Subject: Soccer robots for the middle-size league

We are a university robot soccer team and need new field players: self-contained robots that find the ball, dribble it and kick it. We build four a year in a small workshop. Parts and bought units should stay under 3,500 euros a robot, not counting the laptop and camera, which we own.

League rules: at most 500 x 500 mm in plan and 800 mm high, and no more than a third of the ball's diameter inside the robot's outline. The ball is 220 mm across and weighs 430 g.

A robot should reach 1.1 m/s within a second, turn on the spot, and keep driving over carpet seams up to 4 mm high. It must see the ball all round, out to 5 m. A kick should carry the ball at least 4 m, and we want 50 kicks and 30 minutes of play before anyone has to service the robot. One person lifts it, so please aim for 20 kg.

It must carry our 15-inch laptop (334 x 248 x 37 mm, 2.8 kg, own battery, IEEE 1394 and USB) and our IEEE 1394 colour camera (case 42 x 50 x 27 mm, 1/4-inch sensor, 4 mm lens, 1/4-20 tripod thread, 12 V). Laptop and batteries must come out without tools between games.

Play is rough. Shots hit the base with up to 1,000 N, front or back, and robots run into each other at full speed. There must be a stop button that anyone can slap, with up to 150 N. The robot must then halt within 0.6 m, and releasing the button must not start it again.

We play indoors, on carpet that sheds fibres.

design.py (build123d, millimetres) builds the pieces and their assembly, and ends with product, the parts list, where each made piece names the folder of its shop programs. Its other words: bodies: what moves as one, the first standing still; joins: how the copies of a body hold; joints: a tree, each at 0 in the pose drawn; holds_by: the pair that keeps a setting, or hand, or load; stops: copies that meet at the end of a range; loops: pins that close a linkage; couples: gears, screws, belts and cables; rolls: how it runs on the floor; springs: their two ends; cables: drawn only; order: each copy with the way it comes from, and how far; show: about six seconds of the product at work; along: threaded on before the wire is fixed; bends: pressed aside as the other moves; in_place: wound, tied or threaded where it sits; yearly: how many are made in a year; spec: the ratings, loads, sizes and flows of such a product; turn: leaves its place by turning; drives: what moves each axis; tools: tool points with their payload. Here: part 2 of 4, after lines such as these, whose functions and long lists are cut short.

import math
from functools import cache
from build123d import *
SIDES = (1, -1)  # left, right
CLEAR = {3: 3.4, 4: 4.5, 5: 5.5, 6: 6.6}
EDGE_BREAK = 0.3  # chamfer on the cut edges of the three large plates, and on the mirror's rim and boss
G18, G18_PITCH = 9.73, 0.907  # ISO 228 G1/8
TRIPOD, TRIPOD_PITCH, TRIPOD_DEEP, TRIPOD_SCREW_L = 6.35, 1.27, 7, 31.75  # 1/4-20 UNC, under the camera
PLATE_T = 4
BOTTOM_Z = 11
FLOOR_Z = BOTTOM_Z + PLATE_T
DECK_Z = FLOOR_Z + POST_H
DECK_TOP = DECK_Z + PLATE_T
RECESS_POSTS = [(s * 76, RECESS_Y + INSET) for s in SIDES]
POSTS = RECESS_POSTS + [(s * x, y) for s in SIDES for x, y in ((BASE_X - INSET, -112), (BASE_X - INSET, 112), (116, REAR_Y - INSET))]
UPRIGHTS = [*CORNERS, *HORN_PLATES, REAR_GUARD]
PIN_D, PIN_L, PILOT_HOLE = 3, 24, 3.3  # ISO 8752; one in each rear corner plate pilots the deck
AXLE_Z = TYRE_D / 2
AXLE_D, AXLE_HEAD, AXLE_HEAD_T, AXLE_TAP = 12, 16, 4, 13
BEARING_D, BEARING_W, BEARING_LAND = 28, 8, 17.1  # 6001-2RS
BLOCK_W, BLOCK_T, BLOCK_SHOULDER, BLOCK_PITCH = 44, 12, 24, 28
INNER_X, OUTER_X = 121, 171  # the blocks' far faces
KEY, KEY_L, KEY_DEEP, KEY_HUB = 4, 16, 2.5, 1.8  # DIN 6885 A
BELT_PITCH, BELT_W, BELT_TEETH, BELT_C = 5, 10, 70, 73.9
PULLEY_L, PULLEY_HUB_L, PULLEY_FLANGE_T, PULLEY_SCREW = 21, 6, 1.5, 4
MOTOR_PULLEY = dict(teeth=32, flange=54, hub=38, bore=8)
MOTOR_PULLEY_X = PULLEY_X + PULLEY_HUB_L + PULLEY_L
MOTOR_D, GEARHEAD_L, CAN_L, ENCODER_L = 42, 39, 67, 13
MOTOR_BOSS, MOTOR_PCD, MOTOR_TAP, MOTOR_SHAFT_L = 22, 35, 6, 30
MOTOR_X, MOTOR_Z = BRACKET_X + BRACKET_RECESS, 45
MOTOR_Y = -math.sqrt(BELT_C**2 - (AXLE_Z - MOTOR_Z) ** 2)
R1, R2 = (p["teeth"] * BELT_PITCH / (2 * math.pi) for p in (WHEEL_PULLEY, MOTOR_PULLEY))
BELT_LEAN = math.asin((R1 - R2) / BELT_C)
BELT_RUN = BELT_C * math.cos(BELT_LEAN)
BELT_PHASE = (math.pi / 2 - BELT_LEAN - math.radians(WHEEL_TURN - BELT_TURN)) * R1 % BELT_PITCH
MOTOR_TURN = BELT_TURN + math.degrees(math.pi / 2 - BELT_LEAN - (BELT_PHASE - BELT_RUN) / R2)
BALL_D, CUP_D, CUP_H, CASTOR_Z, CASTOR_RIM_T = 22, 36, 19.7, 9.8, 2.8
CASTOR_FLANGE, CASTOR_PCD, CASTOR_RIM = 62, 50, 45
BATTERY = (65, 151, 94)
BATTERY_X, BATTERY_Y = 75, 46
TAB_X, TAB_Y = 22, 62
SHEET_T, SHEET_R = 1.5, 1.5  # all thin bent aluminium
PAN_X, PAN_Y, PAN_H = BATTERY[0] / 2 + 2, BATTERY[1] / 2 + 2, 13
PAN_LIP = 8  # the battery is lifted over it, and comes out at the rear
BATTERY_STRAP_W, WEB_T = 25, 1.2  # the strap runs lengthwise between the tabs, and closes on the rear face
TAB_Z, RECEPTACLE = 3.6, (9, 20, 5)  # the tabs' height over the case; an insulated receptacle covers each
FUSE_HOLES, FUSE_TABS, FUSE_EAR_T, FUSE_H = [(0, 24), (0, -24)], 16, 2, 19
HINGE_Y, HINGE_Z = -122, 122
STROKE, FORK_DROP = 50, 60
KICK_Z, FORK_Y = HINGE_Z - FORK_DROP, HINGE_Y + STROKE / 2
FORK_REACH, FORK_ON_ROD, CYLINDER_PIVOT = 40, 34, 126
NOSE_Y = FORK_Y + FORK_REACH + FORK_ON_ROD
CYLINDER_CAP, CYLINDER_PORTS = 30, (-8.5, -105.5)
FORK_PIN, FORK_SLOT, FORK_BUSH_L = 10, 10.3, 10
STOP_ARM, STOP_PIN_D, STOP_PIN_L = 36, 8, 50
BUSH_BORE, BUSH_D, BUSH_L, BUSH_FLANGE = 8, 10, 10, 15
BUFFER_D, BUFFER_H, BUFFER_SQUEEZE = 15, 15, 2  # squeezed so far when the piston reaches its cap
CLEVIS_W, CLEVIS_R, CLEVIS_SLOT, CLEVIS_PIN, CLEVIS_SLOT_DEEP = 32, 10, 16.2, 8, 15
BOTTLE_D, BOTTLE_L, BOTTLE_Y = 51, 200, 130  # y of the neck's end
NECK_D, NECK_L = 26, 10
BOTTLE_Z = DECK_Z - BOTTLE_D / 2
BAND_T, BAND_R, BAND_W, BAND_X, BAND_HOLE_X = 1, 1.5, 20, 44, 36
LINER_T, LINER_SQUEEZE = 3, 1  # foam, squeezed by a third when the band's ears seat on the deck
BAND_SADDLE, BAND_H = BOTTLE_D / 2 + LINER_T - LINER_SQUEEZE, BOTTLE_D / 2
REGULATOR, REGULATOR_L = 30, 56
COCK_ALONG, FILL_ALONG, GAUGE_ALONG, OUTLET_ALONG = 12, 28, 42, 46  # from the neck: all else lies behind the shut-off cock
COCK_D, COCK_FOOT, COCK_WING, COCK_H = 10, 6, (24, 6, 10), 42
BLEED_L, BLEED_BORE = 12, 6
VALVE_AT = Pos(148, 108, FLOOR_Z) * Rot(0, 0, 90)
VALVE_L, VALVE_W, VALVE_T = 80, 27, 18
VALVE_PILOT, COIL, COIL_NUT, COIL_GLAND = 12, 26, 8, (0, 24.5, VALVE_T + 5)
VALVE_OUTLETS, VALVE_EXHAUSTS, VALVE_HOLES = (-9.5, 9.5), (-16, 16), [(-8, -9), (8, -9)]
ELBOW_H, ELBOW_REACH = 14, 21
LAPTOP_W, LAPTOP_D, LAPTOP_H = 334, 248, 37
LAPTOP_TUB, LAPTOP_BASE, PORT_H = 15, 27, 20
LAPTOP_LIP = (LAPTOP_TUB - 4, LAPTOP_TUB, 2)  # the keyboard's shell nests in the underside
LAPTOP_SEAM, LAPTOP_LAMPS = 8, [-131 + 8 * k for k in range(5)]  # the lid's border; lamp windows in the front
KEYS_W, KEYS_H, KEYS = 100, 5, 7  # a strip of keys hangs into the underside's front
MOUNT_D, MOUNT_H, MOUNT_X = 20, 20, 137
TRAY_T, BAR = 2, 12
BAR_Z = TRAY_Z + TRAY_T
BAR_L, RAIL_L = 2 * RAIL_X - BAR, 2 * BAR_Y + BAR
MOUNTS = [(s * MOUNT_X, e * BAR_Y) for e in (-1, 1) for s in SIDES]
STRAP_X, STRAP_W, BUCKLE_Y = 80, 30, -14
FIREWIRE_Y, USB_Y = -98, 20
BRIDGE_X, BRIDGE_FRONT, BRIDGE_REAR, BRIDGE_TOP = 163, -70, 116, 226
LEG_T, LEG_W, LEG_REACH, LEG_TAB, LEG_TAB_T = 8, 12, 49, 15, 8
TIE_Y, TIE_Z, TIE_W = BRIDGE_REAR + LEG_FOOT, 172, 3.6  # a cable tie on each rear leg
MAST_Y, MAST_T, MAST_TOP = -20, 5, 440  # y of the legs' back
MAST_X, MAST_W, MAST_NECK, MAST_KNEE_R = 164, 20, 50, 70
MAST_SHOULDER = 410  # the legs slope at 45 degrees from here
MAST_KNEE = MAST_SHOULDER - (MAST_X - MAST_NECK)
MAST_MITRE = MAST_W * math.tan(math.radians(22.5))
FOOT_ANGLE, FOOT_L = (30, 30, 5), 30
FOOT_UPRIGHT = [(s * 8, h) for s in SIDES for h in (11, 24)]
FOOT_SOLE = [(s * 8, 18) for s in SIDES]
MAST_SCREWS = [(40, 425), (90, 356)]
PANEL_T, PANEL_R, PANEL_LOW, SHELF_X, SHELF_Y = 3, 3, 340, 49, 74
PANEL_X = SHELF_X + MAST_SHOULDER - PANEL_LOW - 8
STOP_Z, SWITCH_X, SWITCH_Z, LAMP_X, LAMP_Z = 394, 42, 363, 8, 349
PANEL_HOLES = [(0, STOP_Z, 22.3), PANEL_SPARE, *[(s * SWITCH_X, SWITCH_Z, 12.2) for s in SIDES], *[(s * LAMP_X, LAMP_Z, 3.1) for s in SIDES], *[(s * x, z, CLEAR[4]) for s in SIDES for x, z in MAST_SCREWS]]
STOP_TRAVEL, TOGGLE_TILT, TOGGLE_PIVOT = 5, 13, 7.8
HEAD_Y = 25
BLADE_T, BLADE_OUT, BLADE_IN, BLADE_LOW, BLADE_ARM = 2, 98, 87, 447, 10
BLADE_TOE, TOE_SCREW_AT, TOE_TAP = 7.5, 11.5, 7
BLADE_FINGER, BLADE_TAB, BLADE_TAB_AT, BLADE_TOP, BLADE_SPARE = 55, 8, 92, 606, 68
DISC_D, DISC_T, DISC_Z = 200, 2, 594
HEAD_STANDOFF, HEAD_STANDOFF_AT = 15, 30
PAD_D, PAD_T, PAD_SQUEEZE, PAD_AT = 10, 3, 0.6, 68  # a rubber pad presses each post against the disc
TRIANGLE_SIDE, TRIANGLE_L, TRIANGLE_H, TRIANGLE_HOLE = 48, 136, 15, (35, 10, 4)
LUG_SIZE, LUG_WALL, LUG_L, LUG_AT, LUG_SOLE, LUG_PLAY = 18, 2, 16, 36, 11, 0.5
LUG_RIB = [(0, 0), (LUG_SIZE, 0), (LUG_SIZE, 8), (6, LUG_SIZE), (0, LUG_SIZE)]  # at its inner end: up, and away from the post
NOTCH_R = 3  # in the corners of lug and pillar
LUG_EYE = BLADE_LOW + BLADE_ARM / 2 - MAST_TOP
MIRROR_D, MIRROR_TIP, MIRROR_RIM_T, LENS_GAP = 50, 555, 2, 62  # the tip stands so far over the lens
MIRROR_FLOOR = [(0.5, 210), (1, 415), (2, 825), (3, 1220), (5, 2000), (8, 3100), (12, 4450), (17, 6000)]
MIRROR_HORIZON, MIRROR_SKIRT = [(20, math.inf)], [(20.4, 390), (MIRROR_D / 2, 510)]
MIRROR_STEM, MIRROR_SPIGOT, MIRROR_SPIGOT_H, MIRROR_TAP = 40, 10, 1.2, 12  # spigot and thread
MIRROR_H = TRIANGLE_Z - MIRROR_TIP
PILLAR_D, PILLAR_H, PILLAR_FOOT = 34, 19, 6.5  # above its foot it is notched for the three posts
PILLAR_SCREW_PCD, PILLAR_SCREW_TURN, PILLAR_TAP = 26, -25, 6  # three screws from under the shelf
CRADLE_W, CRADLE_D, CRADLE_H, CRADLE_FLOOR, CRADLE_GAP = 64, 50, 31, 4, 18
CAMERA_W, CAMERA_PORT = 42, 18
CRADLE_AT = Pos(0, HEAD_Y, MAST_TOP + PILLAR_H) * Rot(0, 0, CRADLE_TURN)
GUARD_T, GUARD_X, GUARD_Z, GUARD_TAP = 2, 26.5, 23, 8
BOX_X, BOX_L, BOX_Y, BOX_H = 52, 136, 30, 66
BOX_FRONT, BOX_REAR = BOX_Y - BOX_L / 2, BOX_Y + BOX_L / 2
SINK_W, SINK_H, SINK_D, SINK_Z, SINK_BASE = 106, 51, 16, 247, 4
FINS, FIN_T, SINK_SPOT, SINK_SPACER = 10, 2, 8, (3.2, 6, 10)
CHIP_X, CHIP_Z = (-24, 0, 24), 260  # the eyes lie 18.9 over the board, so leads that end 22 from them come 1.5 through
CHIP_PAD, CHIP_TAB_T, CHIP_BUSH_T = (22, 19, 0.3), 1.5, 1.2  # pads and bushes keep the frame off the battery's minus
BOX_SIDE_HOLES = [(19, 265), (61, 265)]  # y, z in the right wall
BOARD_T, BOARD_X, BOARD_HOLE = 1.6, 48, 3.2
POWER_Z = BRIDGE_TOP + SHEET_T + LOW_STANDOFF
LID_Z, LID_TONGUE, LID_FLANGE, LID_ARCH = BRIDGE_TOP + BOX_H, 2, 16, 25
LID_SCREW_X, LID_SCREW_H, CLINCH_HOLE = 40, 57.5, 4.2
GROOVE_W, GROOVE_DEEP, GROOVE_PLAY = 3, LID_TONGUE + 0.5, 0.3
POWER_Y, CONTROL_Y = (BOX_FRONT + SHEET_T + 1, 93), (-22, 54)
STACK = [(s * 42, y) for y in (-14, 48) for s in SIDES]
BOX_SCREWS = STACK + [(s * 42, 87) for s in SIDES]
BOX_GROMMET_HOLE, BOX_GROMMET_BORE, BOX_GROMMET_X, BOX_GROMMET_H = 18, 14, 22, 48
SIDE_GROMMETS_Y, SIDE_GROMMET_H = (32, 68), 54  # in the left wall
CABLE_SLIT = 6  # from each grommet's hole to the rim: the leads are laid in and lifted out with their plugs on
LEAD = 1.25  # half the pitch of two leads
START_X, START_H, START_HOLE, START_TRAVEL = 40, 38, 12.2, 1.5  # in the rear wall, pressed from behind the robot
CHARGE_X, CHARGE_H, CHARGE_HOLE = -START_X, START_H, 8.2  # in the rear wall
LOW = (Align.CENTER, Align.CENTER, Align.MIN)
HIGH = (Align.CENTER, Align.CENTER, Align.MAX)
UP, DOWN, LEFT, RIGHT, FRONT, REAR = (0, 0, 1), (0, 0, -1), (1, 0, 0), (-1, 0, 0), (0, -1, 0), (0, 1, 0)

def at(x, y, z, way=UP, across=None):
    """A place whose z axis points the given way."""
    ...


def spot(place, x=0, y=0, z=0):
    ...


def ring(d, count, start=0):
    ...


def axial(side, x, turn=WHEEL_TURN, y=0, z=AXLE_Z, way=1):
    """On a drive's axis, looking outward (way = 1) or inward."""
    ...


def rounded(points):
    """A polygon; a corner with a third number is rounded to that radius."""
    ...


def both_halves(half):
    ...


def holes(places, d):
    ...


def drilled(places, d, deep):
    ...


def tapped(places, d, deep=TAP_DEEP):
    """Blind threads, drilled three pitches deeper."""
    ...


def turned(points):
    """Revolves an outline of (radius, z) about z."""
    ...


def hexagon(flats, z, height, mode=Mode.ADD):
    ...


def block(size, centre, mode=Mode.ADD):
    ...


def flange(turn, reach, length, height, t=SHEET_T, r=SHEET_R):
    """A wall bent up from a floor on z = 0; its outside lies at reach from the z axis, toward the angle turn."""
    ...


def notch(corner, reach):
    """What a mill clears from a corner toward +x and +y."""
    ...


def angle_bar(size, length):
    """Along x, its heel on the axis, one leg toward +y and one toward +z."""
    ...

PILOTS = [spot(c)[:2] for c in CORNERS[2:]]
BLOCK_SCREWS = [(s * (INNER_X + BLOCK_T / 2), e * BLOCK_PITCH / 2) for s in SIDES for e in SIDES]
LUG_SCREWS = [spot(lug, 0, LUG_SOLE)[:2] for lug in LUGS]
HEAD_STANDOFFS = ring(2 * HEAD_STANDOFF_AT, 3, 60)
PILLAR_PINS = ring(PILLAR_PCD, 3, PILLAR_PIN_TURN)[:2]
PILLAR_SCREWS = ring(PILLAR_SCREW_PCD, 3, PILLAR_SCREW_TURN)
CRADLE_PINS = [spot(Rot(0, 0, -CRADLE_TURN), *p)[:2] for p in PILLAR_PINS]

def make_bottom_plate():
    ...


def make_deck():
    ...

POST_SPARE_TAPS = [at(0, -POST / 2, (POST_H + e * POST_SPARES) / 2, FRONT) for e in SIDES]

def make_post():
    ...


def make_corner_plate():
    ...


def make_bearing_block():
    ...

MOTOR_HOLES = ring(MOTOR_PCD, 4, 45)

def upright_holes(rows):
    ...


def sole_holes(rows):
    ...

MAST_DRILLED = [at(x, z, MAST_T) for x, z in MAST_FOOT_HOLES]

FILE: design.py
def mast_outline():
    inside, neck, toe, heel = MAST_X - MAST_W, MAST_NECK - MAST_W, MAST_X - FOOT_L, BRIDGE_TOP + FOOT_ANGLE[1]
    with BuildSketch() as plan:
        add(rounded([(toe, BRIDGE_TOP), (MAST_X, BRIDGE_TOP), (MAST_X, MAST_KNEE, MAST_KNEE_R), (MAST_NECK, MAST_SHOULDER, 12), (MAST_NECK, MAST_TOP, 1), (neck, MAST_TOP, 1),
                     (neck, MAST_SHOULDER - MAST_MITRE, 12 + MAST_W), (inside, MAST_KNEE - MAST_MITRE, MAST_KNEE_R - MAST_W), (inside, heel + 8, 3), (toe, heel, 3)]))
        holes(MAST_SCREWS, CLEAR[4])
    return plan.sketch


def make_mast_leg():
    with BuildPart() as leg:
        extrude(mast_outline(), MAST_T)
        drilled(MAST_DRILLED, CLEAR[3], MAST_T)
    return leg.part


def make_mast_foot():
    with BuildPart() as foot:
        angle_bar(FOOT_ANGLE, FOOT_L)
        drilled(upright_holes(FOOT_UPRIGHT), 3, FOOT_ANGLE[2])  # tapped
        drilled(sole_holes(FOOT_SOLE), CLEAR[4], FOOT_ANGLE[2])
    return foot.part


SHELF = (90, MAST_TOP, 2 * SHELF_X, SHELF_Y - MAST_Y)
SHELF_HOLES = [
    (0, HEAD_Y - MAST_Y, CLEAR[6]), *[(x, HEAD_Y + y - MAST_Y, CLEAR[3]) for x, y in PILLAR_SCREWS],
    *[(x, y - MAST_Y, CLEAR[4] + 2 * LUG_PLAY) for x, y in LUG_SCREWS]]  # the lugs settle against the posts
SHELF_PIN_HOLES = [at(-x, MAST_TOP, HEAD_Y + y - MAST_Y, REAR) for x, y in PILLAR_PINS]


def panel_face():
    """Seen from behind."""
    with BuildSketch() as plan:
        add(rounded(both_halves([(PANEL_X, PANEL_LOW, 2), (PANEL_X, PANEL_LOW + 8, 2), (SHELF_X, MAST_SHOULDER, 12), (SHELF_X, MAST_TOP - PANEL_T - PANEL_R)])))
        for x, z, d in PANEL_HOLES:
            holes([(x, z)], d)
    return plan.sketch


def make_panel():
    with BuildPart() as panel:
        extrude(panel_face(), PANEL_T)
        flange(*SHELF, PANEL_T, PANEL_R)
        for x, back, d in SHELF_HOLES:
            drilled([at(-x, MAST_TOP, back, REAR)], d, PANEL_T)
        drilled(SHELF_PIN_HOLES, PIN_D, PANEL_T)  # drilled after bending
    return panel.part


# ---------------------------------------------------------------- camera head
LUG_EYE_HOLE = at(LUG_EYE, 0, LUG_L / 2, FRONT)
LUG_SOLE_HOLE = at(0, LUG_SOLE, LUG_L / 2, RIGHT)


def make_head_lug():
    """Lying on its rib."""
    with BuildPart() as lug:
        extrude(rounded(LUG_RIB), LUG_L)
        extrude(Pos(0, 0, LUG_WALL) * notch((LUG_WALL, LUG_WALL), LUG_SIZE), LUG_L, mode=Mode.SUBTRACT)
        drilled([LUG_EYE_HOLE], CLEAR[3], LUG_WALL)
        drilled([LUG_SOLE_HOLE], CLEAR[4], LUG_WALL)
    return lug.part


def make_head_post():
    arm, finger, tab = BLADE_LOW + BLADE_ARM, DISC_Z - HEAD_STANDOFF + PAD_T - PAD_SQUEEZE, BLADE_TAB / 2
    with BuildPart() as post:
        with BuildSketch():
            add(rounded([(BLADE_TOE, BLADE_LOW), (BLADE_OUT, BLADE_LOW, 1), (BLADE_OUT, DISC_Z), (BLADE_TAB_AT + tab, DISC_Z), (BLADE_TAB_AT + tab, BLADE_TOP, 1.5), (BLADE_TAB_AT - tab, BLADE_TOP, 1.5),
                         (BLADE_TAB_AT - tab, DISC_Z), (BLADE_FINGER, DISC_Z), (BLADE_FINGER, finger), (BLADE_IN, finger, 1), (BLADE_IN, arm, 15), (BLADE_TOE, arm)]))
            holes([(x, BLADE_LOW + BLADE_ARM / 2) for x in (TOE_SCREW_AT, LUG_AT, BLADE_SPARE)], CLEAR[3])
        extrude(amount=BLADE_T)
    return post.part


TRIANGLE_WALLS = [(60 + 120 * k, TRIANGLE_SIDE, TRIANGLE_L, TRIANGLE_H) for k in range(3)]


def mirror_frame_floor():
    with BuildSketch() as plan:
        Polygon(*[spot(Rot(0, 0, turn), reach - SHEET_T - SHEET_R, e * (length / 2 + 3))[:2] for turn, reach, length, _ in TRIANGLE_WALLS for e in (-1, 1)], align=None)
        holes([(0, 0)], MIRROR_SPIGOT + 0.2)
        holes(HEAD_STANDOFFS, CLEAR[3])
    return plan.sketch


def make_mirror_frame():
    along, high, d = TRIANGLE_HOLE
    with BuildPart() as frame:
        extrude(mirror_frame_floor(), SHEET_T)
        for wall in TRIANGLE_WALLS:
            flange(*wall)
            drilled([Rot(0, 0, wall[0]) * at(TRIANGLE_SIDE, e * along, high, LEFT) for e in SIDES], d, SHEET_T)
    return frame.part


def make_top_disc():
    with BuildPart() as disc:
        with BuildSketch():
            Circle(DISC_D / 2)
            with PolarLocations(BLADE_TAB_AT, 3):
                Rectangle(BLADE_TAB + 0.3, BLADE_T + 0.3, mode=Mode.SUBTRACT)
            holes(HEAD_STANDOFFS, CLEAR[3])
        extrude(amount=DISC_T)
    return disc.part


def mirror_stations():
    """Radius and height at the ends of tangent arcs. At each, the face's normal halves the angle between the rays to the lens and to the floor."""
    stations, slope = [(0, 0)], 0
    for r, distance in MIRROR_FLOOR + MIRROR_HORIZON + MIRROR_SKIRT:
        (r0, z0), before = stations[-1], slope
        for _ in range(4):
            z = z0 + (r - r0) * math.tan((before + slope) / 2)
            slope = (math.atan2(distance - r, MIRROR_TIP + z) - math.atan2(r, LENS_GAP + z)) / 2
        stations.append((r, z0 + (r - r0) * math.tan((before + slope) / 2)))
    return stations


MIRROR_STATIONS = mirror_stations()
MIRROR_BACK = MIRROR_STATIONS[-1][1] + MIRROR_RIM_T
MIRROR_SHOULDERS = [(MIRROR_D / 2, MIRROR_BACK), (MIRROR_STEM / 2, MIRROR_H)]  # the backs of rim and boss


def make_mirror():
    spigot = MIRROR_H + MIRROR_SPIGOT_H
    with BuildPart() as glass:
        with BuildSketch(Plane.XZ) as section:
            with BuildLine():
                heading = (1, 0)
                for ends in zip(MIRROR_STATIONS, MIRROR_STATIONS[1:]):
                    heading = TangentArc(*ends, tangent=heading) % 1
                Polyline(MIRROR_STATIONS[-1], (MIRROR_D / 2, MIRROR_BACK), (MIRROR_STEM / 2, MIRROR_BACK), (MIRROR_STEM / 2, MIRROR_H), (MIRROR_SPIGOT / 2, MIRROR_H),
                         (MIRROR_SPIGOT / 2, spigot), (0, spigot), (0, 0))
            make_face()
            chamfer([section.vertices().sort_by_distance((r, z, 0))[0] for r, z in (MIRROR_STATIONS[-1], *MIRROR_SHOULDERS)], EDGE_BREAK)
        revolve(axis=Axis.Z)
        tapped([at(0, 0, spigot)], 5, MIRROR_TAP)
    return glass.part


PILLAR_NOTCH = (BLADE_TOE - NOTCH_R, -BLADE_T / 2)
TOE_TAPS = [Rot(0, 0, 120 * k) * at(TOE_SCREW_AT, -BLADE_T / 2, LUG_EYE, REAR) for k in range(3)]
PILLAR_TAPS = sole_holes(PILLAR_SCREWS)


def pillar_blank():
    with BuildPart() as blank:
        Cylinder(PILLAR_D / 2, PILLAR_H, align=LOW)
        chamfer(blank.edges().filter_by(GeomType.CIRCLE), 0.5)
        Hole(CLEAR[6] / 2)
    return blank.part


def make_camera_pillar():
    with BuildPart() as pillar:
        add(pillar_blank())
        with BuildSketch(Plane.XY.offset(PILLAR_FOOT)):
            with PolarLocations(0, 3):
                add(notch(PILLAR_NOTCH, PILLAR_D / 2))
        extrude(amount=PILLAR_H, mode=Mode.SUBTRACT)
        drilled([at(x, y, PILLAR_H) for x, y in PILLAR_PINS], PIN_D, PILLAR_H)
        tapped(TOE_TAPS, 3, TOE_TAP)
        tapped(PILLAR_TAPS, 3, PILLAR_TAP)
    return pillar.part


CRADLE_TAPS = [at(s * GUARD_X, e * CRADLE_D / 2, GUARD_Z, (0, e, 0)) for e in (-1, 1) for s in SIDES]
CRADLE_ROOM = CAMERA_W + 0.2


def make_camera_cradle():
    with BuildPart() as cradle:
        Box(CRADLE_W, CRADLE_D, CRADLE_H, align=LOW)
        with BuildSketch(Plane.XY.offset(CRADLE_FLOOR)):
            Rectangle(CRADLE_ROOM, CRADLE_D)
            Rectangle(CRADLE_W, CRADLE_GAP)  # the camera's plug passes here
        extrude(amount=CRADLE_H, mode=Mode.SUBTRACT)
        Hole(CLEAR[6] / 2)
        drilled([at(x, y, CRADLE_FLOOR) for x, y in CRADLE_PINS], PIN_D, CRADLE_FLOOR)
        tapped(CRADLE_TAPS, 3, GUARD_TAP)
    return cradle.part


def make_camera_guard():
    with BuildPart() as guard:
        with BuildSketch():
            RectangleRounded(CRADLE_W, CRADLE_H, 1.5)
            holes([(s * GUARD_X, GUARD_Z - CRADLE_H / 2) for s in SIDES], CLEAR[3])
        extrude(amount=GUARD_T)
    return guard.part


# ---------------------------------------------------------------- electronics
BOX_WALLS = [(turn, reach, 2 * (other - SHEET_T - SHEET_R), height) for turn, reach, other, height in (
    (90, BOX_L / 2, BOX_X, BOX_H - SHEET_R), (270, BOX_L / 2, BOX_X, BOX_H), (0, BOX_X, BOX_L / 2, BOX_H), (180, BOX_X, BOX_L / 2, BOX_H))]  # the lid's bend passes over the rear one
BOX_GROMMETS = [*[(90, -s * BOX_GROMMET_X, BOX_GROMMET_H) for s in SIDES], *[(0, y - BOX_Y, SIDE_GROMMET_H) for y in SIDE_GROMMETS_Y]]
BOX_WALL_HOLES = [
    *[(270, x, CHIP_Z - BRIDGE_TOP, CLEAR[3]) for x in CHIP_X], *[(180, BOX_Y - y, z - BRIDGE_TOP, CLEAR[3]) for y, z in BOX_SIDE_HOLES],
    *[(*place, BOX_GROMMET_HOLE) for place in BOX_GROMMETS], *[(90, s * LID_SCREW_X, LID_SCREW_H, CLINCH_HOLE) for s in SIDES],
    (90, -CHARGE_X, CHARGE_H, CHARGE_HOLE), (90, -START_X, START_H, START_HOLE)]
LID_WALL = (90, BOX_L / 2 + SHEET_T, 2 * BOX_X, LID_FLANGE)
LID_HOLES = [(s * x, BOX_H + SHEET_T - high, d) for s in SIDES for x, high, d in ((LID_SCREW_X, LID_SCREW_H, CLEAR[3]), (BOX_GROMMET_X, BOX_GROMMET_H, LID_ARCH))]


def on_wall(turn, along, high):
    """On the outside of one of the box's walls."""
    reach = next(wall[1] for wall in BOX_WALLS if wall[0] == turn)
    return Rot(0, 0, turn) * at(reach, along, high, LEFT, UP)


def box_floor():
    with BuildSketch() as plan:
        Rectangle(BOX_WALLS[0][2], BOX_WALLS[2][2])
        holes([(x, y - BOX_Y) for x, y in BOX_SCREWS], CLEAR[3])
    return plan.sketch


def make_box():
    with BuildPart() as box:
        extrude(box_floor(), SHEET_T)
        for wall in BOX_WALLS:
            flange(*wall)
        for *place, d in BOX_WALL_HOLES:
            drilled([on_wall(*place)], d, SHEET_T)
        with Locations(*[on_wall(*place) for place in BOX_GROMMETS]):
            Box(BOX_H, CABLE_SLIT, SHEET_T, align=(Align.MIN, Align.CENTER, Align.MAX), mode=Mode.SUBTRACT)
    return box.part


def lid_top():
    return rounded(both_halves([(BOX_X, -BOX_L / 2 - LID_TONGUE, 2), (BOX_X, BOX_L / 2 - SHEET_R)]))


def make_box_lid():
    """Lying on its top."""
    with BuildPart() as lid:
        extrude(lid_top(), SHEET_T)
        flange(*LID_WALL)
        for x, down, d in LID_HOLES:
            drilled([at(x, LID_WALL[1], down, REAR)], d, SHEET_T)
    return lid.part


FIN_PITCH = (SINK_H - FIN_T) / (FINS - 1)
SINK_SECTION = [(0, 0), *[p for k in range(FINS) for p in ((SINK_BASE, k * FIN_PITCH), (SINK_D, k * FIN_PITCH), (SINK_D, k * FIN_PITCH + FIN_T), (SINK_BASE, k * FIN_PITCH + FIN_T))][1:-1], (0, SINK_H)]
SINK_HOLES = [(x, CHIP_Z - SINK_Z) for x in CHIP_X]
GROOVE_AT = LID_Z + SHEET_T + GROOVE_PLAY - GROOVE_W / 2 - SINK_Z


def make_heat_sink():
    with BuildPart() as sink:
        with BuildSketch(Plane.YZ):
            Polygon(*[(high, out) for out, high in SINK_SECTION], align=None)
        extrude(amount=SINK_W / 2, both=True)
        with Locations(*[(x, y, SINK_D) for x, y in SINK_HOLES]):
            CounterBoreHole(CLEAR[3] / 2, SINK_SPOT / 2, SINK_D - SINK_BASE)
        block((SINK_W, GROOVE_W, GROOVE_DEEP), (0, GROOVE_AT, GROOVE_DEEP / 2), Mode.SUBTRACT)
    return sink.part


def circuit_board(span, screws):
    with BuildPart() as board:
        with BuildSketch():
            with Locations((0, sum(span) / 2)):
                Rectangle(2 * BOARD_X, span[1] - span[0])
            holes(screws, BOARD_HOLE)
        extrude(amount=BOARD_T)
    return board.part


def make_power_board():
    return circuit_board(POWER_Y, BOX_SCREWS)


def make_control_board():
    return circuit_board(CONTROL_Y, STACK)


# ---------------------------------------------------------------- bought: fasteners
@cache
def make_screw(kind, d, length):
    """ISO 4762 "cap", ISO 7380 "button", ISO 10642 "sunk" or ISO 4026 "set"."""
    shank = [(0, -length), (0.39 * d, -length), (d / 2, 0.11 * d - length)]
    cap, key = {3: (5.5, 2.5), 4: (7, 3), 5: (8.5, 4), 6: (10, 5), TRIPOD: (9.5, 4.8)}[d]
    head = {"cap": [(d / 2, 0), (cap / 2, 0), (cap / 2, 0.9 * d), (0.45 * cap, d), (0, d)],
            "button": [(d / 2, 0), (min(0.95 * d, 5.25), 0), (min(0.95 * d, 5.25), 0.1 * d), (0.7 * d, 0.42 * d), (0.42 * d, 0.55 * d), (0, 0.55 * d)],
            "sunk": [(d / 2, -0.62 * d), (1.12 * d, 0), (0, 0)],
            "set": [(d / 2, 0), (0, 0)]}[kind]
    with BuildPart() as screw:
        turned(shank + head)
        hexagon({"cap": key, "set": d / 2}.get(kind, 0.63 * d), head[-1][1], -0.42 * d, Mode.SUBTRACT)
    return screw.part


@cache
def make_nut(d, flats, height, collar=0):
    """With a collar, ISO 10511 with its nylon ring."""
    with BuildPart() as nut:
        hexagon(flats, 0, height)
        if collar:
            turned([(0, height), (0.47 * flats, height), (0.4 * flats, height + collar), (0, height + collar)])
        Hole(d / 2)
    return nut.part


@cache
def make_washer(bore, d, t):
    with BuildPart() as washer:
        Cylinder(d / 2, t, align=LOW)
        Hole(bore / 2)
    return washer.part


def make_clinch_nut():
    with BuildPart() as nut:
        turned([(1.5, -0.9), (CLINCH_HOLE / 2, -0.9), (CLINCH_HOLE / 2, 0), (3.15, 0), (3.15, 1.5), (1.5, 1.5)])
    return nut.part


def make_clip(groove, d, t):
    """DIN 6799, open toward +x."""
    with BuildPart() as clip:
        with BuildSketch():
            Circle(d / 2)
            holes([(0, 0)], groove)
            Rectangle(d, 0.85 * groove, align=(Align.MIN, Align.CENTER), mode=Mode.SUBTRACT)
        extrude(amount=t)
    return clip.part


@cache
def make_standoff(length, stud=0):
    with BuildPart() as standoff:
        Cylinder(3.245, length, align=LOW)
        chamfer(standoff.edges().filter_by(GeomType.CIRCLE), 0.44)
        with BuildSketch():
            RegularPolygon(2.75, 6, major_radius=False, rotation=30)
        extrude(amount=length, mode=Mode.INTERSECT)
        drilled([at(0, 0, length)], 3, stud or length)
        if stud:
            turned([(0, 0), (0, -stud), (1.2, -stud), (1.5, 0.3 - stud), (1.5, -0.75), (1.175, -0.75), (1.175, 0)])
    return standoff.part


@cache
def make_spring_pin(d, length, wall):
    """ISO 8752, its slot toward -y."""
    with BuildPart() as pin:
        Cylinder(d / 2, length, align=HIGH)
        chamfer(pin.edges().filter_by(GeomType.CIRCLE), 1.2 * wall, wall / 2)
        Hole(d / 2 - wall)
        block((0.12 * d, d, length), (0, -d / 2, -length / 2), Mode.SUBTRACT)
    return pin.part


def make_pad():
    with BuildPart() as pad:
        Cone(0.42 * PAD_D, PAD_D / 2, PAD_T, align=HIGH)
    return pad.part


def make_key():
    with BuildPart() as key:
        with BuildSketch():
            SlotOverall(KEY_L, KEY)
        extrude(amount=KEY)
        chamfer(key.edges().group_by(Axis.Z)[0] + key.edges().group_by(Axis.Z)[-1], 0.2)
    return key.part


def make_clevis_pin(d, grip, groove, clip):
    r = d / 2 - 0.025
    with BuildPart() as pin:
        turned([(0, 1.5), (r + 2, 1.5), (r + 2, 0), (r, 0), (r, -grip), (groove / 2, -grip), (groove / 2, -grip - clip - 0.05), (r, -grip - clip - 0.05), (r, -grip - 2.2), (r - 0.5, -grip - 2.7), (0, -grip - 2.7)])
    return pin.part


@cache
def make_grommet(hole, bore, t, split=0):
    """Pushed in from one side, its tapered lip first; a split one opens toward -x, to go round leads that have their plugs on."""
    rim, lip = hole / 2 + 2.5, hole / 2 + 0.8
    with BuildPart() as grommet:
        turned([(bore / 2, -t - 2, 0.4), (hole / 2 - 0.5, -t - 2), (lip, -t - 0.4), (lip, -t), (hole / 2, -t), (hole / 2, 0), (rim, 0, 0.8), (rim, 2, 0.8), (bore / 2, 2, 0.4)])
        if split:
            block((rim, split, hole), (-rim / 2, 0, 0), Mode.SUBTRACT)
    return grommet.part


# ---------------------------------------------------------------- bought: drives and castors
def make_gearhead():
    with BuildPart() as head:
        Cylinder(MOTOR_D / 2, GEARHEAD_L, align=HIGH)
        chamfer(head.edges().filter_by(GeomType.CIRCLE), 0.4)
        Cylinder(MOTOR_BOSS / 2, 2.5, align=LOW)
        drilled([at(x, y, 0) for x, y in MOTOR_HOLES], 4, MOTOR_TAP)
        drilled([at(0, 0, 2.5)], MOTOR_PULLEY["bore"] + 0.1, 14.5)
    return head.part


def make_motor():
    end = -GEARHEAD_L - CAN_L
    with BuildPart() as motor:
        turned([(0, -GEARHEAD_L), (0, end), (MOTOR_D / 2 - 0.1, end, 1.2), (MOTOR_D / 2 - 0.1, -GEARHEAD_L)])
        block((12, 4, 8), (0, MOTOR_D / 2, end + 8))  # two-way socket
    return motor.part


def make_encoder():
    end = -GEARHEAD_L - CAN_L
    with BuildPart() as encoder:
        turned([(0, end), (0, end - ENCODER_L), (18, end - ENCODER_L, 1.5), (18, end)])
        block((12, 6, 6), (0, 20, end - 5))  # four-way socket
    return encoder.part


def make_motor_shaft():
    d = MOTOR_PULLEY["bore"]
    with BuildPart() as shaft:
        turned([(0, -12), (d / 2, -12), (d / 2, MOTOR_SHAFT_L - 0.4), (d / 2 - 0.4, MOTOR_SHAFT_L), (0, MOTOR_SHAFT_L)])
        block((d, d, 16), (d - 1, 0, MOTOR_SHAFT_L - 8), Mode.SUBTRACT)
    return shaft.part


def make_pulley(teeth, flange, hub, bore):
    tip = teeth * BELT_PITCH / (2 * math.pi) - 0.42
    with BuildPart() as pulley:
        Cylinder(hub / 2, PULLEY_HUB_L, align=LOW)
        with BuildSketch(Plane.XY.offset(PULLEY_HUB_L)):
            Circle(tip)
            with PolarLocations(tip, teeth):
                Polygon((0.3, 1.7), (-1.95, 0.9), (-1.95, -0.9), (0.3, -1.7), align=None, mode=Mode.SUBTRACT)
        extrude(amount=PULLEY_L - PULLEY_HUB_L)
        if flange:
            with Locations((0, 0, PULLEY_HUB_L), (0, 0, PULLEY_L - PULLEY_FLANGE_T)):
                Cylinder(flange / 2, PULLEY_FLANGE_T, align=LOW)
        Hole(bore / 2)
        drilled([at(hub / 2, 0, PULLEY_HUB_L / 2, LEFT)], PULLEY_SCREW, hub / 2)
        if bore == AXLE_D:
            block((bore / 2 + KEY_HUB, KEY, 2 * PULLEY_L), (bore / 4 + KEY_HUB / 2, 0, PULLEY_L), Mode.SUBTRACT)
    return pulley.part


def belt_point(s, h):
    """s along the pitch line, clockwise from the top of the wheel's pulley, and h outside it."""
    a, wrap = BELT_LEAN, R2 * (math.pi - 2 * BELT_LEAN)
    s %= BELT_TEETH * BELT_PITCH
    if s < BELT_RUN:
        return (R1 + h) * math.sin(a) + s * math.cos(a), (R1 + h) * math.cos(a) - s * math.sin(a)
    if (s := s - BELT_RUN) < wrap:
        return BELT_C + (R2 + h) * math.sin(a + s / R2), (R2 + h) * math.cos(a + s / R2)
    if (s := s - wrap) < BELT_RUN:
        return BELT_C + (R2 + h) * math.sin(a) - s * math.cos(a), -(R2 + h) * math.cos(a) - s * math.sin(a)
    t = a - math.pi / 2 - (s - BELT_RUN) / R1
    return (R1 + h) * math.cos(t), (R1 + h) * math.sin(t)


def make_belt():
    (x1, y1), (x2, y2) = belt_point(0, 0.5), belt_point(BELT_RUN, 0.5)
    tooth = ((-1.3, -0.4), (-0.89, -1.7), (0.89, -1.7), (1.3, -0.4))
    with BuildPart() as belt:
        with BuildSketch():
            with BuildLine():
                Line((x1, y1), (x2, y2))
                ThreePointArc((x2, y2), (BELT_C + R2 + 0.5, 0), (x2, -y2))
                Line((x2, -y2), (x1, -y1))
                ThreePointArc((x1, -y1), (-R1 - 0.5, 0), (x1, y1))
            make_face()
            Polygon(*[belt_point(BELT_PHASE + k * BELT_PITCH + u, h) for k in range(BELT_TEETH) for u, h in tooth][::-1], align=None, mode=Mode.SUBTRACT)
        extrude(amount=BELT_W / 2, both=True)
    return belt.part

def make_castor(rim):
    with BuildPart() as housing:
        turned([(0, -3.3), (11, -3.3), (CUP_D / 2, -CASTOR_RIM_T), (rim / 2, -CASTOR_RIM_T), (rim / 2, 0), (CUP_D / 2, 0), (CUP_D / 2, CUP_H, 4), (0, CUP_H)])
        with Locations((0, 0, BALL_D / 2 - CASTOR_Z)):
            Sphere(BALL_D / 2 + 0.1, mode=Mode.SUBTRACT)
        if rim == CASTOR_FLANGE:
            drilled([at(x, y, 0) for x, y in ring(CASTOR_PCD, 3)], CLEAR[4], CASTOR_RIM_T)
    return housing.part


def make_castor_ball():
    with BuildPart() as ball:
        with Locations((0, 0, BALL_D / 2 - CASTOR_Z)):
            Sphere(BALL_D / 2)
    return ball.part


def make_battery():
    with BuildPart() as battery:
        Box(*BATTERY, align=LOW)
        fillet(battery.edges().filter_by(Axis.Z), 3)
        for s in SIDES:
            block((8, 6, 4), (s * TAB_X, TAB_Y - 8, BATTERY[2] + 2))
            block((6.3, 12, 0.8), (s * TAB_X, TAB_Y, BATTERY[2] + TAB_Z))
    return battery.part


def make_receptacle():
    """For a 6.3 mm tab, which comes in from -y and is gripped by its rolled edges."""
    with BuildPart() as sleeve:
        Box(*RECEPTACLE, align=(Align.CENTER, Align.MIN, Align.CENTER))
        fillet(sleeve.edges().filter_by(Axis.Y), 1.5)
        block((6.5, 21, 0.76), (0, 0, 0), Mode.SUBTRACT)
    return sleeve.part


def webbing(half, width):
    """A closed strap round the outline, in the plane of x and z."""
    with BuildPart() as strap:
        with BuildSketch(Plane.XZ):
            inside = rounded(both_halves(half))
            add(inside)
            offset(amount=WEB_T)
            add(inside, mode=Mode.SUBTRACT)
        extrude(amount=width / 2, both=True)
    return strap.part


def make_battery_strap():
    return webbing([(PAN_Y, -PLATE_T), (PAN_Y, PAN_LIP), (BATTERY[1] / 2, SHEET_T + BATTERY[2])], BATTERY_STRAP_W)


def make_cable_tie():
    """Round a rear leg of the bridge, with cables on both sides of it."""
    with BuildPart() as tie:
        add(webbing([(4.5, -8.5, 2), (LEG_W / 2, -LEG_T / 2), (LEG_W / 2, LEG_T / 2), (3.4, 7, 1.4)], TIE_W))
        block((4, 6.2, 6.4), (LEG_W / 2 + 2.6, 0, 0))
    return tie.part


def make_battery_fuse():
    with BuildPart() as holder:
        Box(12, 56, FUSE_EAR_T, align=LOW)
        fillet(holder.edges().filter_by(Axis.Z), 4)
        Box(12, 40, 10, align=LOW)
        Box(5, 19, FUSE_H, align=LOW)  # the blade fuse
        with Locations((0, FUSE_TABS), (0, -FUSE_TABS)):
            Box(6.3, 0.8, FUSE_H, align=LOW)
        drilled([at(x, y, FUSE_EAR_T) for x, y in FUSE_HOLES], CLEAR[3], FUSE_EAR_T)
    return holder.part


# ---------------------------------------------------------------- bought: air
def make_band_liner():
    """At its free thickness."""
    with BuildPart() as liner:
        with BuildSketch(Plane.XZ):
            Circle(BAND_SADDLE)
            Circle(BAND_SADDLE - LINER_T, mode=Mode.SUBTRACT)
            Rectangle(3 * BAND_SADDLE, 2 * BAND_SADDLE, align=(Align.CENTER, Align.MAX), mode=Mode.INTERSECT)
        extrude(amount=BAND_W / 2, both=True)
    return liner.part


def make_cylinder():
    end, r = 12 - CYLINDER_PIVOT, CYLINDER_CAP / 2
    with BuildPart() as body:
        turned([(0, end), (r, end), (r, end + 17), (13.25, end + 17), (13.25, -17), (r, -17), (r, 0), (11, 0), (11, 21), (10, 22), (5.05, 22), (5.05, -17), (12.5, -17), (12.5, end + 17), (0, end + 17)])
        block((16, 24, 12), (0, 0, end - 6))
        with Locations(at(0, 0, -CYLINDER_PIVOT, LEFT)):
            Cylinder(12, 16)
            Cylinder(CLEVIS_PIN / 2, 16, mode=Mode.SUBTRACT)
        drilled([at(0, r, z, REAR) for z in CYLINDER_PORTS], G18, 6.5)
        for z, inward in zip(CYLINDER_PORTS, (DOWN, UP)):  # air ways from the ports to the barrel
            with Locations(at(0, 9, z, inward)):
                Cylinder(2, 9, align=LOW, mode=Mode.SUBTRACT)
    return body.part


def make_piston_rod():
    low = 12 - CYLINDER_PIVOT + 17
    with BuildPart() as rod:
        turned([(0, low), (12.45, low), (12.45, -17 - STROKE), (5, -17 - STROKE), (5, 49.3), (4.3, 50), (0, 50)])
    return rod.part


def make_fork():
    with BuildPart() as fork:
        Cylinder(9, 15, align=LOW)
        block((20, 20, FORK_REACH - 3), (0, 0, (FORK_REACH + 27) / 2))
        fillet(fork.edges().filter_by(Axis.X).group_by(Axis.Z)[-1], 7)
        block((FORK_SLOT, 20, 40), (0, 0, FORK_REACH), Mode.SUBTRACT)
        drilled([at(0, 0, 0, DOWN)], 10, 20)
        drilled([at(10, 0, FORK_REACH, LEFT)], FORK_PIN, 20)
    return fork.part


def make_flanged_bush():
    with BuildPart() as bush:
        turned([(BUSH_BORE / 2, 1 - BUSH_L), (BUSH_D / 2 - 0.3, 1 - BUSH_L), (BUSH_D / 2, 1.8 - BUSH_L), (BUSH_D / 2, 0), (BUSH_FLANGE / 2, 0), (BUSH_FLANGE / 2, 1), (BUSH_BORE / 2, 1)])
    return bush.part


def make_buffer():
    with BuildPart() as buffer:
        turned([(0, -10), (2, -10), (2, 0), (BUFFER_D / 2, 0), (BUFFER_D / 2, BUFFER_H, 0.5), (0, BUFFER_H)])
    return buffer.part


def make_bottle():
    r = BOTTLE_D / 2
    with BuildPart() as bottle:
        turned([(9, 0), (NECK_D / 2, 0), (NECK_D / 2, -NECK_L), (r, -24, 12), (r, -BOTTLE_L, 10), (0, -BOTTLE_L), (0, 7 - BOTTLE_L), (r - 4, 7 - BOTTLE_L, 6), (r - 4, -27, 8), (9, -14)])
    return bottle.part


REGULATOR_PORTS = dict(
    outlet=at(REGULATOR / 2, 0, OUTLET_ALONG, LEFT, DOWN), bleed=at(-REGULATOR / 2, 0, OUTLET_ALONG, RIGHT), relief=at(0, REGULATOR / 2, OUTLET_ALONG, REAR),
    gauge=at(0, -REGULATOR / 2, GAUGE_ALONG, FRONT), fill=at(-REGULATOR / 2, 0, FILL_ALONG, RIGHT, DOWN))
COCK_SEAT = at(0, 0, COCK_ALONG, FRONT, UP)


def make_regulator():
    with BuildPart() as body:
        Box(REGULATOR, REGULATOR, REGULATOR_L, align=LOW)
        fillet(body.edges().filter_by(Axis.Z), 4)
        Cylinder(9, 12, align=HIGH)  # M18 x 1.5 into the bottle
        drilled(REGULATOR_PORTS.values(), G18, 7)
        drilled(REGULATOR_PORTS.values(), 4, REGULATOR / 2)
        drilled([at(0, 0, OUTLET_ALONG + 2)], 4, REGULATOR_L + 4)
        drilled([COCK_SEAT * Pos(0, 0, REGULATOR / 2)], COCK_D + 0.06, REGULATOR / 2 + COCK_FOOT)
    return body.part


def make_air_cock():
    """A quarter turn shuts it; it is open with its wing along the bottle."""
    with BuildPart() as plug:
        turned([(0, -COCK_FOOT), (COCK_D / 2, -COCK_FOOT), (COCK_D / 2, COCK_H - 2, 1), (0, COCK_H - 2)])
        with BuildSketch(Plane.XY.offset(COCK_H)):
            SlotOverall(*COCK_WING[:2])
        extrude(amount=-COCK_WING[2])
        drilled([at(COCK_D, 0, 0, LEFT)], 4, 2 * COCK_D)
    return plug.part


def make_bleed_knob():
    r = BLEED_BORE / 2 - 0.03
    with BuildPart() as knob:
        turned([(0, 4), (r, 4), (r, BLEED_L + 1), (7, BLEED_L + 1, 1), (7, BLEED_L + 7, 1), (0, BLEED_L + 7)])
    return knob.part


@cache
def make_port_part(flats, d, length, bore=0):
    """What screws into a G1/8 port: a hexagon, and a round body over it."""
    with BuildPart() as part:
        Cylinder(G18 / 2, 6, align=HIGH)
        hexagon(flats, 0, 4)
        Cylinder(d / 2, length, align=LOW)
        chamfer(part.edges().group_by(Axis.Z)[-1], 0.8)
        if bore:
            Hole(2)
            drilled([at(0, 0, length)], bore, length - 4)
    return part.part


@cache
def make_elbow(tube):
    with BuildPart() as elbow:
        Cylinder(G18 / 2, 6, align=HIGH)
        hexagon(13, 0, 5)
        Cylinder(6.4, ELBOW_H + 6.4, align=LOW)
        fillet(elbow.edges().group_by(Axis.Z)[-1], 2)
        with Locations(at(0, 0, ELBOW_H, LEFT)):
            Cylinder(5.5, ELBOW_REACH, align=LOW)
        drilled([at(0, 0, ELBOW_H + 2)], 4.2, ELBOW_H + 8)
        drilled([at(ELBOW_REACH, 0, ELBOW_H, LEFT)], 4, ELBOW_REACH)
        drilled([at(ELBOW_REACH, 0, ELBOW_H, LEFT)], tube + 0.2, 15)
    return elbow.part


VALVE_PORTS = [*[at(x, VALVE_W / 2, VALVE_T / 2, REAR, UP) for x in VALVE_OUTLETS], *[at(x, -VALVE_W / 2, VALVE_T / 2, FRONT, UP) for x in (0, *VALVE_EXHAUSTS)]]


COIL_X = VALVE_L / 2 + VALVE_PILOT + COIL / 2


def make_valve():
    with BuildPart() as body:
        Box(VALVE_L, VALVE_W, VALVE_T, align=LOW)
        fillet(body.edges().filter_by(Axis.X), 1)
        block((VALVE_L + 2 * VALVE_PILOT, VALVE_W - 1, VALVE_T - 0.6), (0, 0, VALVE_T / 2))  # pilots
        with Locations(at(0, 0, VALVE_T / 2, LEFT)):  # the armatures' tubes
            Cylinder(4, 2 * COIL_X + COIL)
        with Locations(*[at(e * (COIL_X + COIL / 2), 0, VALVE_T / 2, (e, 0, 0)) for e in SIDES]):  # the coils' nuts
            Cylinder(6, COIL_NUT, align=LOW)
        drilled([at(x, y, VALVE_T) for x, y in VALVE_HOLES], 3.3, VALVE_T)
        drilled(VALVE_PORTS, G18, 8)
    return body.part


def make_valve_coil():
    with BuildPart() as coil:
        block((COIL, COIL, VALVE_T - 0.4), (0, -0.5, VALVE_T / 2))
        drilled([at(COIL / 2, 0, VALVE_T / 2, LEFT)], 8.1, COIL)
        block((24, 24, VALVE_T - 2), (*COIL_GLAND[:2], VALVE_T / 2))  # plug
        with Locations(COIL_GLAND):
            Cylinder(5, 6, align=HIGH)
    return coil.part


def make_coupler():
    with BuildPart() as coupler:
        turned([(2, -22), (3.5, -22), (3.5, -10), (5, -10), (5, 0), (7, 0), (7, 13, 0.5), (5, 13), (5, 4), (2, 2)])
        hexagon(16, 6, 6)
        drilled([at(0, 0, 13)], 10, 9)
    return coupler.part


# ---------------------------------------------------------------- bought: laptop, camera, switches
def make_mount():
    with BuildPart() as mount:
        turned([(0, 6), (3, 6), (3, 0), (MOUNT_D / 2, 0, 1), (MOUNT_D / 2, MOUNT_H, 1), (3, MOUNT_H), (3, MOUNT_H - 6), (0, MOUNT_H - 6)])
    return mount.part


def laptop_slab(low, high, inset=0, mode=Mode.ADD):
    with BuildSketch(Plane.XY.offset(low)) as plan:
        RectangleRounded(LAPTOP_W - 2 * inset, LAPTOP_D - 2 * inset, 8)
    extrude(plan.sketch, high - low, mode=mode)


KEY_STRIP = ((KEYS_W, 4, KEYS_H), (0, 2 - LAPTOP_D / 2, LAPTOP_TUB - KEYS_H / 2))


def make_laptop_underside():
    with BuildPart() as tub:
        laptop_slab(0, LAPTOP_TUB)
        chamfer(tub.edges().group_by(Axis.Z)[0], 4)
        laptop_slab(*LAPTOP_LIP, Mode.SUBTRACT)
        block(*KEY_STRIP, Mode.SUBTRACT)
    return tub.part


def make_laptop_base():
    with BuildPart() as base:
        laptop_slab(LAPTOP_TUB, LAPTOP_BASE)
        fillet(base.edges().group_by(Axis.Z)[-1], 1.5)
        laptop_slab(*LAPTOP_LIP)
        block((8, 7, 4), (4 - LAPTOP_W / 2, FIREWIRE_Y, PORT_H), Mode.SUBTRACT)  # IEEE 1394 socket
        block((8, 12, 4.5), (LAPTOP_W / 2 - 4, USB_Y, PORT_H), Mode.SUBTRACT)  # USB A socket
        block((2, 60, 6), (1 - LAPTOP_W / 2, -40, PORT_H), Mode.SUBTRACT)  # card slot
        block((104, 2, 2), (0, 1 - LAPTOP_D / 2, PORT_H + 1), Mode.SUBTRACT)  # seam over the front keys
        block(*KEY_STRIP)
        for k in range(1, KEYS):
            block((1, 2, KEYS_H + 2), (KEYS_W * (k / KEYS - 0.5), -LAPTOP_D / 2, LAPTOP_TUB + 1 - KEYS_H / 2), Mode.SUBTRACT)
        for x in LAPTOP_LAMPS:
            block((4, 2, 2.5), (x, -LAPTOP_D / 2, PORT_H + 2), Mode.SUBTRACT)
    return base.part


def make_laptop_lid():
    with BuildPart() as lid:
        laptop_slab(LAPTOP_BASE + 1, LAPTOP_H)
        fillet(lid.edges().group_by(Axis.Z)[-1], 3)
        laptop_slab(LAPTOP_BASE, LAPTOP_BASE + 1, 3)
        laptop_slab(LAPTOP_H - 0.6, LAPTOP_H, LAPTOP_SEAM, Mode.SUBTRACT)
        laptop_slab(LAPTOP_H - 0.6, LAPTOP_H, LAPTOP_SEAM + 1)
        block((24, 2, 3), (0, 1 - LAPTOP_D / 2, LAPTOP_BASE + 4), Mode.SUBTRACT)  # latch
    return lid.part


def make_laptop_strap():
    return webbing([(RAIL_L / 2, -TRAY_T), (RAIL_L / 2, BAR), (LAPTOP_D / 2 - 0.8, LAPTOP_H, 2)], STRAP_W)


def make_buckle():
    with BuildPart() as buckle:
        Box(STRAP_W + 7, 48, 7, align=LOW)
        fillet(buckle.edges().filter_by(Axis.Z), 5)
        chamfer(buckle.edges().group_by(Axis.Z)[-1], 1.5)
        for e in SIDES:
            block((STRAP_W, 4, 7), (0, e * 17, 3.5), Mode.SUBTRACT)
            block((6, 12, 7), (e * (STRAP_W + 7) / 2, 0, 3.5), Mode.SUBTRACT)
    return buckle.part


def make_plug(tongue, length):
    """Moulded on its cable; the tongue goes down into the socket, whose springs grip it."""
    with BuildPart() as plug:
        Box(13, 8, length - 8, align=LOW)
        fillet(plug.edges().filter_by(Axis.Z), 2.5)
        Cylinder(3.5, length, align=LOW)
        Box(tongue[0], tongue[1] + 0.04, 8, align=HIGH)
    return plug.part


CAMERA_H = CRADLE_H - CRADLE_FLOOR


def make_camera():
    with BuildPart() as case:
        Box(CAMERA_W, CRADLE_D, CAMERA_H, align=LOW)
        fillet(case.edges().filter_by(Axis.Z), 3)
        with Locations((0, 0, CAMERA_H)):
            Cone(17, 14, 4, align=LOW)
        block((CAMERA_W - 4, CRADLE_D - 4, CAMERA_H - 4), (0, 0, CAMERA_H / 2), Mode.SUBTRACT)
        Cylinder(6, 8, align=LOW)
        for e in SIDES:
            block((10, 2, CAMERA_H - 11.6), (0, e * (CRADLE_D / 2 - 3), (CAMERA_H + 7.6) / 2))  # ribs hold the board down on the boss
        block((10, 13, 9), (5 - CAMERA_W / 2, 0, CAMERA_PORT))
        block((8, 10, 5), (4 - CAMERA_W / 2, 0, CAMERA_PORT), Mode.SUBTRACT)  # IEEE 1394 socket
        drilled([at(0, 0, CAMERA_H + 4)], 14, 7)
        drilled([at(0, 0, 0, DOWN)], TRIPOD, TRIPOD_DEEP)
    return case.part


def make_camera_board():
    with BuildPart() as board:
        block((CAMERA_W - 4, CRADLE_D - 4, 1.6), (0, 0, 8.8))
        with Locations((0, 0, 9.6)):
            Box(16, 16, 8, align=LOW)
            Cylinder(7, CAMERA_H - 7, align=LOW)  # M12 x 0.5 lens, 4 mm
        for s in SIDES:
            for e in SIDES:
                block((8, 8, 5), (s * 12, e * 16, 5.5))
    return board.part


def make_injector():
    with BuildPart() as injector:
        Box(18, 44, 14, align=LOW)
        fillet(injector.edges().filter_by(Axis.Z), 3)
    return injector.part


def make_stop_body():
    with BuildPart() as body:
        turned([(0, -13), (11, -13), (11, 0), (15, 0), (15, 13, 1.2), (9.1, 13), (9.1, 7 - STOP_TRAVEL), (0, 7 - STOP_TRAVEL)])
    return body.part


def make_stop_head():
    with BuildPart() as head:
        turned([(0, 7), (9, 7), (9, 19), (19, 21, 1), (19, 28, 2.5), (0, 28)])
    return head.part


def make_stop_contacts():
    with BuildPart() as contacts:
        block((29.5, 29.5, 6), (0, 0, -16))
        fillet(contacts.edges().filter_by(Axis.Z), 2)
        block((10, 38, 28), (0, 0, -33))
        for e in SIDES:
            block((4.5, 6, 4.5), (0, e * 16, -39), Mode.SUBTRACT)  # screw terminals
    return contacts.part


def make_start_body():
    with BuildPart() as body:
        turned([(0, -18), (5, -18), (5, -12), (6, -12), (6, 0), (7, 0), (7, 1.5, 0.5), (4.55, 1.5), (4.55, -2 - START_TRAVEL), (0, -2 - START_TRAVEL)])
        for e in SIDES:
            block((2.8, 0.5, 5), (0, e * 2.5, -20.5))
    return body.part


def make_start_head():
    with BuildPart() as head:
        turned([(0, -2), (4.5, -2), (4.5, 3.5, 0.8), (0, 3.5)])
    return head.part


def make_charge_socket():
    with BuildPart() as jack:
        turned([(0, -12), (3.5, -12), (3.5, -9), (4, -9), (4, 0), (5.5, 0), (5.5, 2, 0.5), (2.85, 2), (2.85, -7), (1, -7), (1, 0), (0, 0)])
        for e in SIDES:
            block((2, 0.4, 5), (0, e * 2.5, -14.5))
    return jack.part


def make_toggle_body():
    with BuildPart() as body:
        block((29, 17.5, 20), (0, 0, -10))
        Cylinder(6, 12, align=LOW)
        drilled([at(0, 0, 12)], 8.8, 9)
        for x in (-9.5, 0):
            block((0.8, 6.3, 8), (x, 0, -24))
    return body.part


def make_toggle_lever():
    with BuildPart() as lever:
        Sphere(4.3)
        turned([(0, 0), (2, 0), (3, 21, 2.5), (0, 21)])
    return lever.part


def make_fuse_holder():
    with BuildPart() as holder:
        turned([(0, -34), (5, -34), (5, -12), (6, -12), (6, 0), (8, 0), (8, 3), (6.5, 3), (6.5, 9, 1), (0, 9)])
        block((1.2, 9, 3), (0, 0, 9), Mode.SUBTRACT)
        for x in (-3, 3):
            block((0.8, 4.8, 7), (x, 0, -37.5))
    return holder.part


def make_lamp():
    with BuildPart() as lamp:
        turned([(0, 0), (1.9, 0), (1.9, 1), (1.5, 1), (1.5, 5.2, 1.4), (0, 5.2)])
        for e in SIDES:
            block((0.5, 0.5, 4), (e * LEAD, 0, -2))
    return lamp.part


def make_chip(width):
    """TO-220, upright, its tab's back on y = 0 and the board's top on z = 0."""
    eye = CHIP_Z - POWER_Z - BOARD_T
    with BuildPart() as chip:
        block((width, CHIP_TAB_T, 17), (0, CHIP_TAB_T / 2, eye - 5.5))
        block((width, 3, 10), (0, 3, eye - 9))
        block((width - 2, 1.5, eye - 14), (0, 3.75, (eye - 14) / 2))  # the leads, as far as the board
        drilled([at(0, 0, eye, FRONT)], 3.8, CHIP_TAB_T)
    return chip.part


def make_chip_pad():
    with BuildPart() as pad:
        with BuildSketch():
            with Locations((0, -4.5)):
                Rectangle(*CHIP_PAD[:2])
            holes([(0, 0)], 3.2)
        extrude(amount=CHIP_PAD[2])
    return pad.part


def make_chip_bush():
    with BuildPart() as bush:
        turned([(1.55, -1.4), (1.85, -1.4), (1.85, 0), (3, 0), (3, CHIP_BUSH_T), (1.55, CHIP_BUSH_T)])
    return bush.part


# ---------------------------------------------------------------- where the units stand
BLOCKS = [at(s * x, 0, AXLE_Z, (s * way, 0, 0), UP) for s in SIDES for x, way in ((INNER_X + BLOCK_T, -1), (OUTER_X - BLOCK_T, 1))]
BEARINGS = [b * Pos(0, 0, BLOCK_T - BEARING_W) for b in BLOCKS]
MOTORS = [at(s * MOTOR_X, MOTOR_Y, MOTOR_Z, (s, 0, 0), (0, s, 0)) for s in SIDES]
MOTOR_PULLEYS = [axial(s, MOTOR_PULLEY_X, MOTOR_TURN, MOTOR_Y, MOTOR_Z, -1) for s in SIDES]
CYLINDER_AT = at(0, NOSE_Y, KICK_Z, FRONT, RIGHT)  # ports down
CYLINDER_ELBOWS = [at(0, NOSE_Y - z, KICK_Z - CYLINDER_CAP / 2, DOWN, (1, e, 0)) for z, e in zip(CYLINDER_PORTS, SIDES)]
VALVE_ELBOWS = [VALVE_AT * port for port in VALVE_PORTS[:3]]
BOTTLE_AT = at(0, BOTTLE_Y, BOTTLE_Z, REAR, LEFT)
PORT = {name: BOTTLE_AT * place for name, place in REGULATOR_PORTS.items()}
COCK_AT = BOTTLE_AT * COCK_SEAT
COILS = [VALVE_AT * Pos(e * COIL_X, 0) for e in SIDES]  # kick, return
PLUS_TABS, MINUS_TABS = ([Pos(s * BATTERY_X + pole * TAB_X, BATTERY_Y + TAB_Y - 4, FLOOR_Z + SHEET_T + BATTERY[2] + TAB_Z) for s in SIDES] for pole in (-1, 1))
CAMERA_AT = CRADLE_AT * Pos(0, 0, CRADLE_FLOOR)
CAMERA_PLUG = CAMERA_AT * at(-CAMERA_W / 2, 0, CAMERA_PORT, RIGHT, REAR)
LAPTOP_PLUG = at(-LAPTOP_W / 2, FIREWIRE_Y, BAR_Z + PORT_H, RIGHT, REAR)
USB_PLUG = at(LAPTOP_W / 2, USB_Y, BAR_Z + PORT_H, LEFT, REAR)
STOP_AT_PANEL = at(0, MAST_Y, STOP_Z, FRONT, LEFT)
TOGGLE_AT = at(SWITCH_X, MAST_Y + PANEL_T, SWITCH_Z, FRONT, UP)
FUSE_AT = at(-SWITCH_X, MAST_Y, SWITCH_Z, FRONT, LEFT)
BOX_AT = Pos(0, BOX_Y, BRIDGE_TOP)
LID_FIXINGS = [at(s * LID_SCREW_X, BOX_REAR, BRIDGE_TOP + LID_SCREW_H, REAR) for s in SIDES]
START_AT = at(START_X, BOX_REAR, BRIDGE_TOP + START_H, REAR, UP)
CHARGE_AT = at(CHARGE_X, BOX_REAR, BRIDGE_TOP + CHARGE_H, REAR, LEFT)
TRAY_CORNERS = [at(s * MOUNT_X, -RAIL_L / 2, BAR_Z + BAR / 2, FRONT, LEFT) for s in SIDES]
SMALL_PIN, STOP_PIN = (PIN_D, PIN_L, 0.6), (STOP_PIN_D, STOP_PIN_L, 1.5)
NUT3, LOCK_NUT3, LOCK_NUT4 = (3, 5.5, 2.4), (3, 5.5, 2.4, 1.6), (4, 7, 3.2, 1.8)
BLOCK_FIXINGS = [at(x, y, z, way) for z, way in ((BOTTOM_Z, DOWN), (DECK_TOP, UP)) for x, y in BLOCK_SCREWS]
MOUNT_FIXINGS = [at(x, y, z, way) for z, way in ((DECK_Z, DOWN), (BAR_Z + BAR, UP)) for x, y in MOUNTS]


def across(x, y=HINGE_Y, z=HINGE_Z):
    """For a piece drawn in side view, whose z runs along x."""
    return at(x, y, z, LEFT, REAR)


if __name__ == "__main__":
    post, corner_plate, bearing_block, key, elbow = make_post(), make_corner_plate(), make_bearing_block(), make_key(), make_elbow(6)
    assembly = Compound(children=[
        Pos(0, 0, BOTTOM_Z) * make_bottom_plate(),  # Bottom plate-1
        Pos(0, 0, DECK_Z) * make_deck(),  # Deck-1
        *[at(x, y, FLOOR_Z, UP, LEFT if (x, y) in RECESS_POSTS else RIGHT) * post for x, y in POSTS],  # Post
        *[Pos(x, y, FLOOR_Z) * t * make_screw("button", 3, 6) for x, y in RECESS_POSTS for t in POST_SPARE_TAPS],  # Post screw
        *[c * Pos(0, 0, FLOOR_Z) * corner_plate for c in UPRIGHTS],  # Corner plate
        *[Pos(x, y, DECK_TOP) * make_spring_pin(*SMALL_PIN) for x, y in PILOTS],  # Deck pin
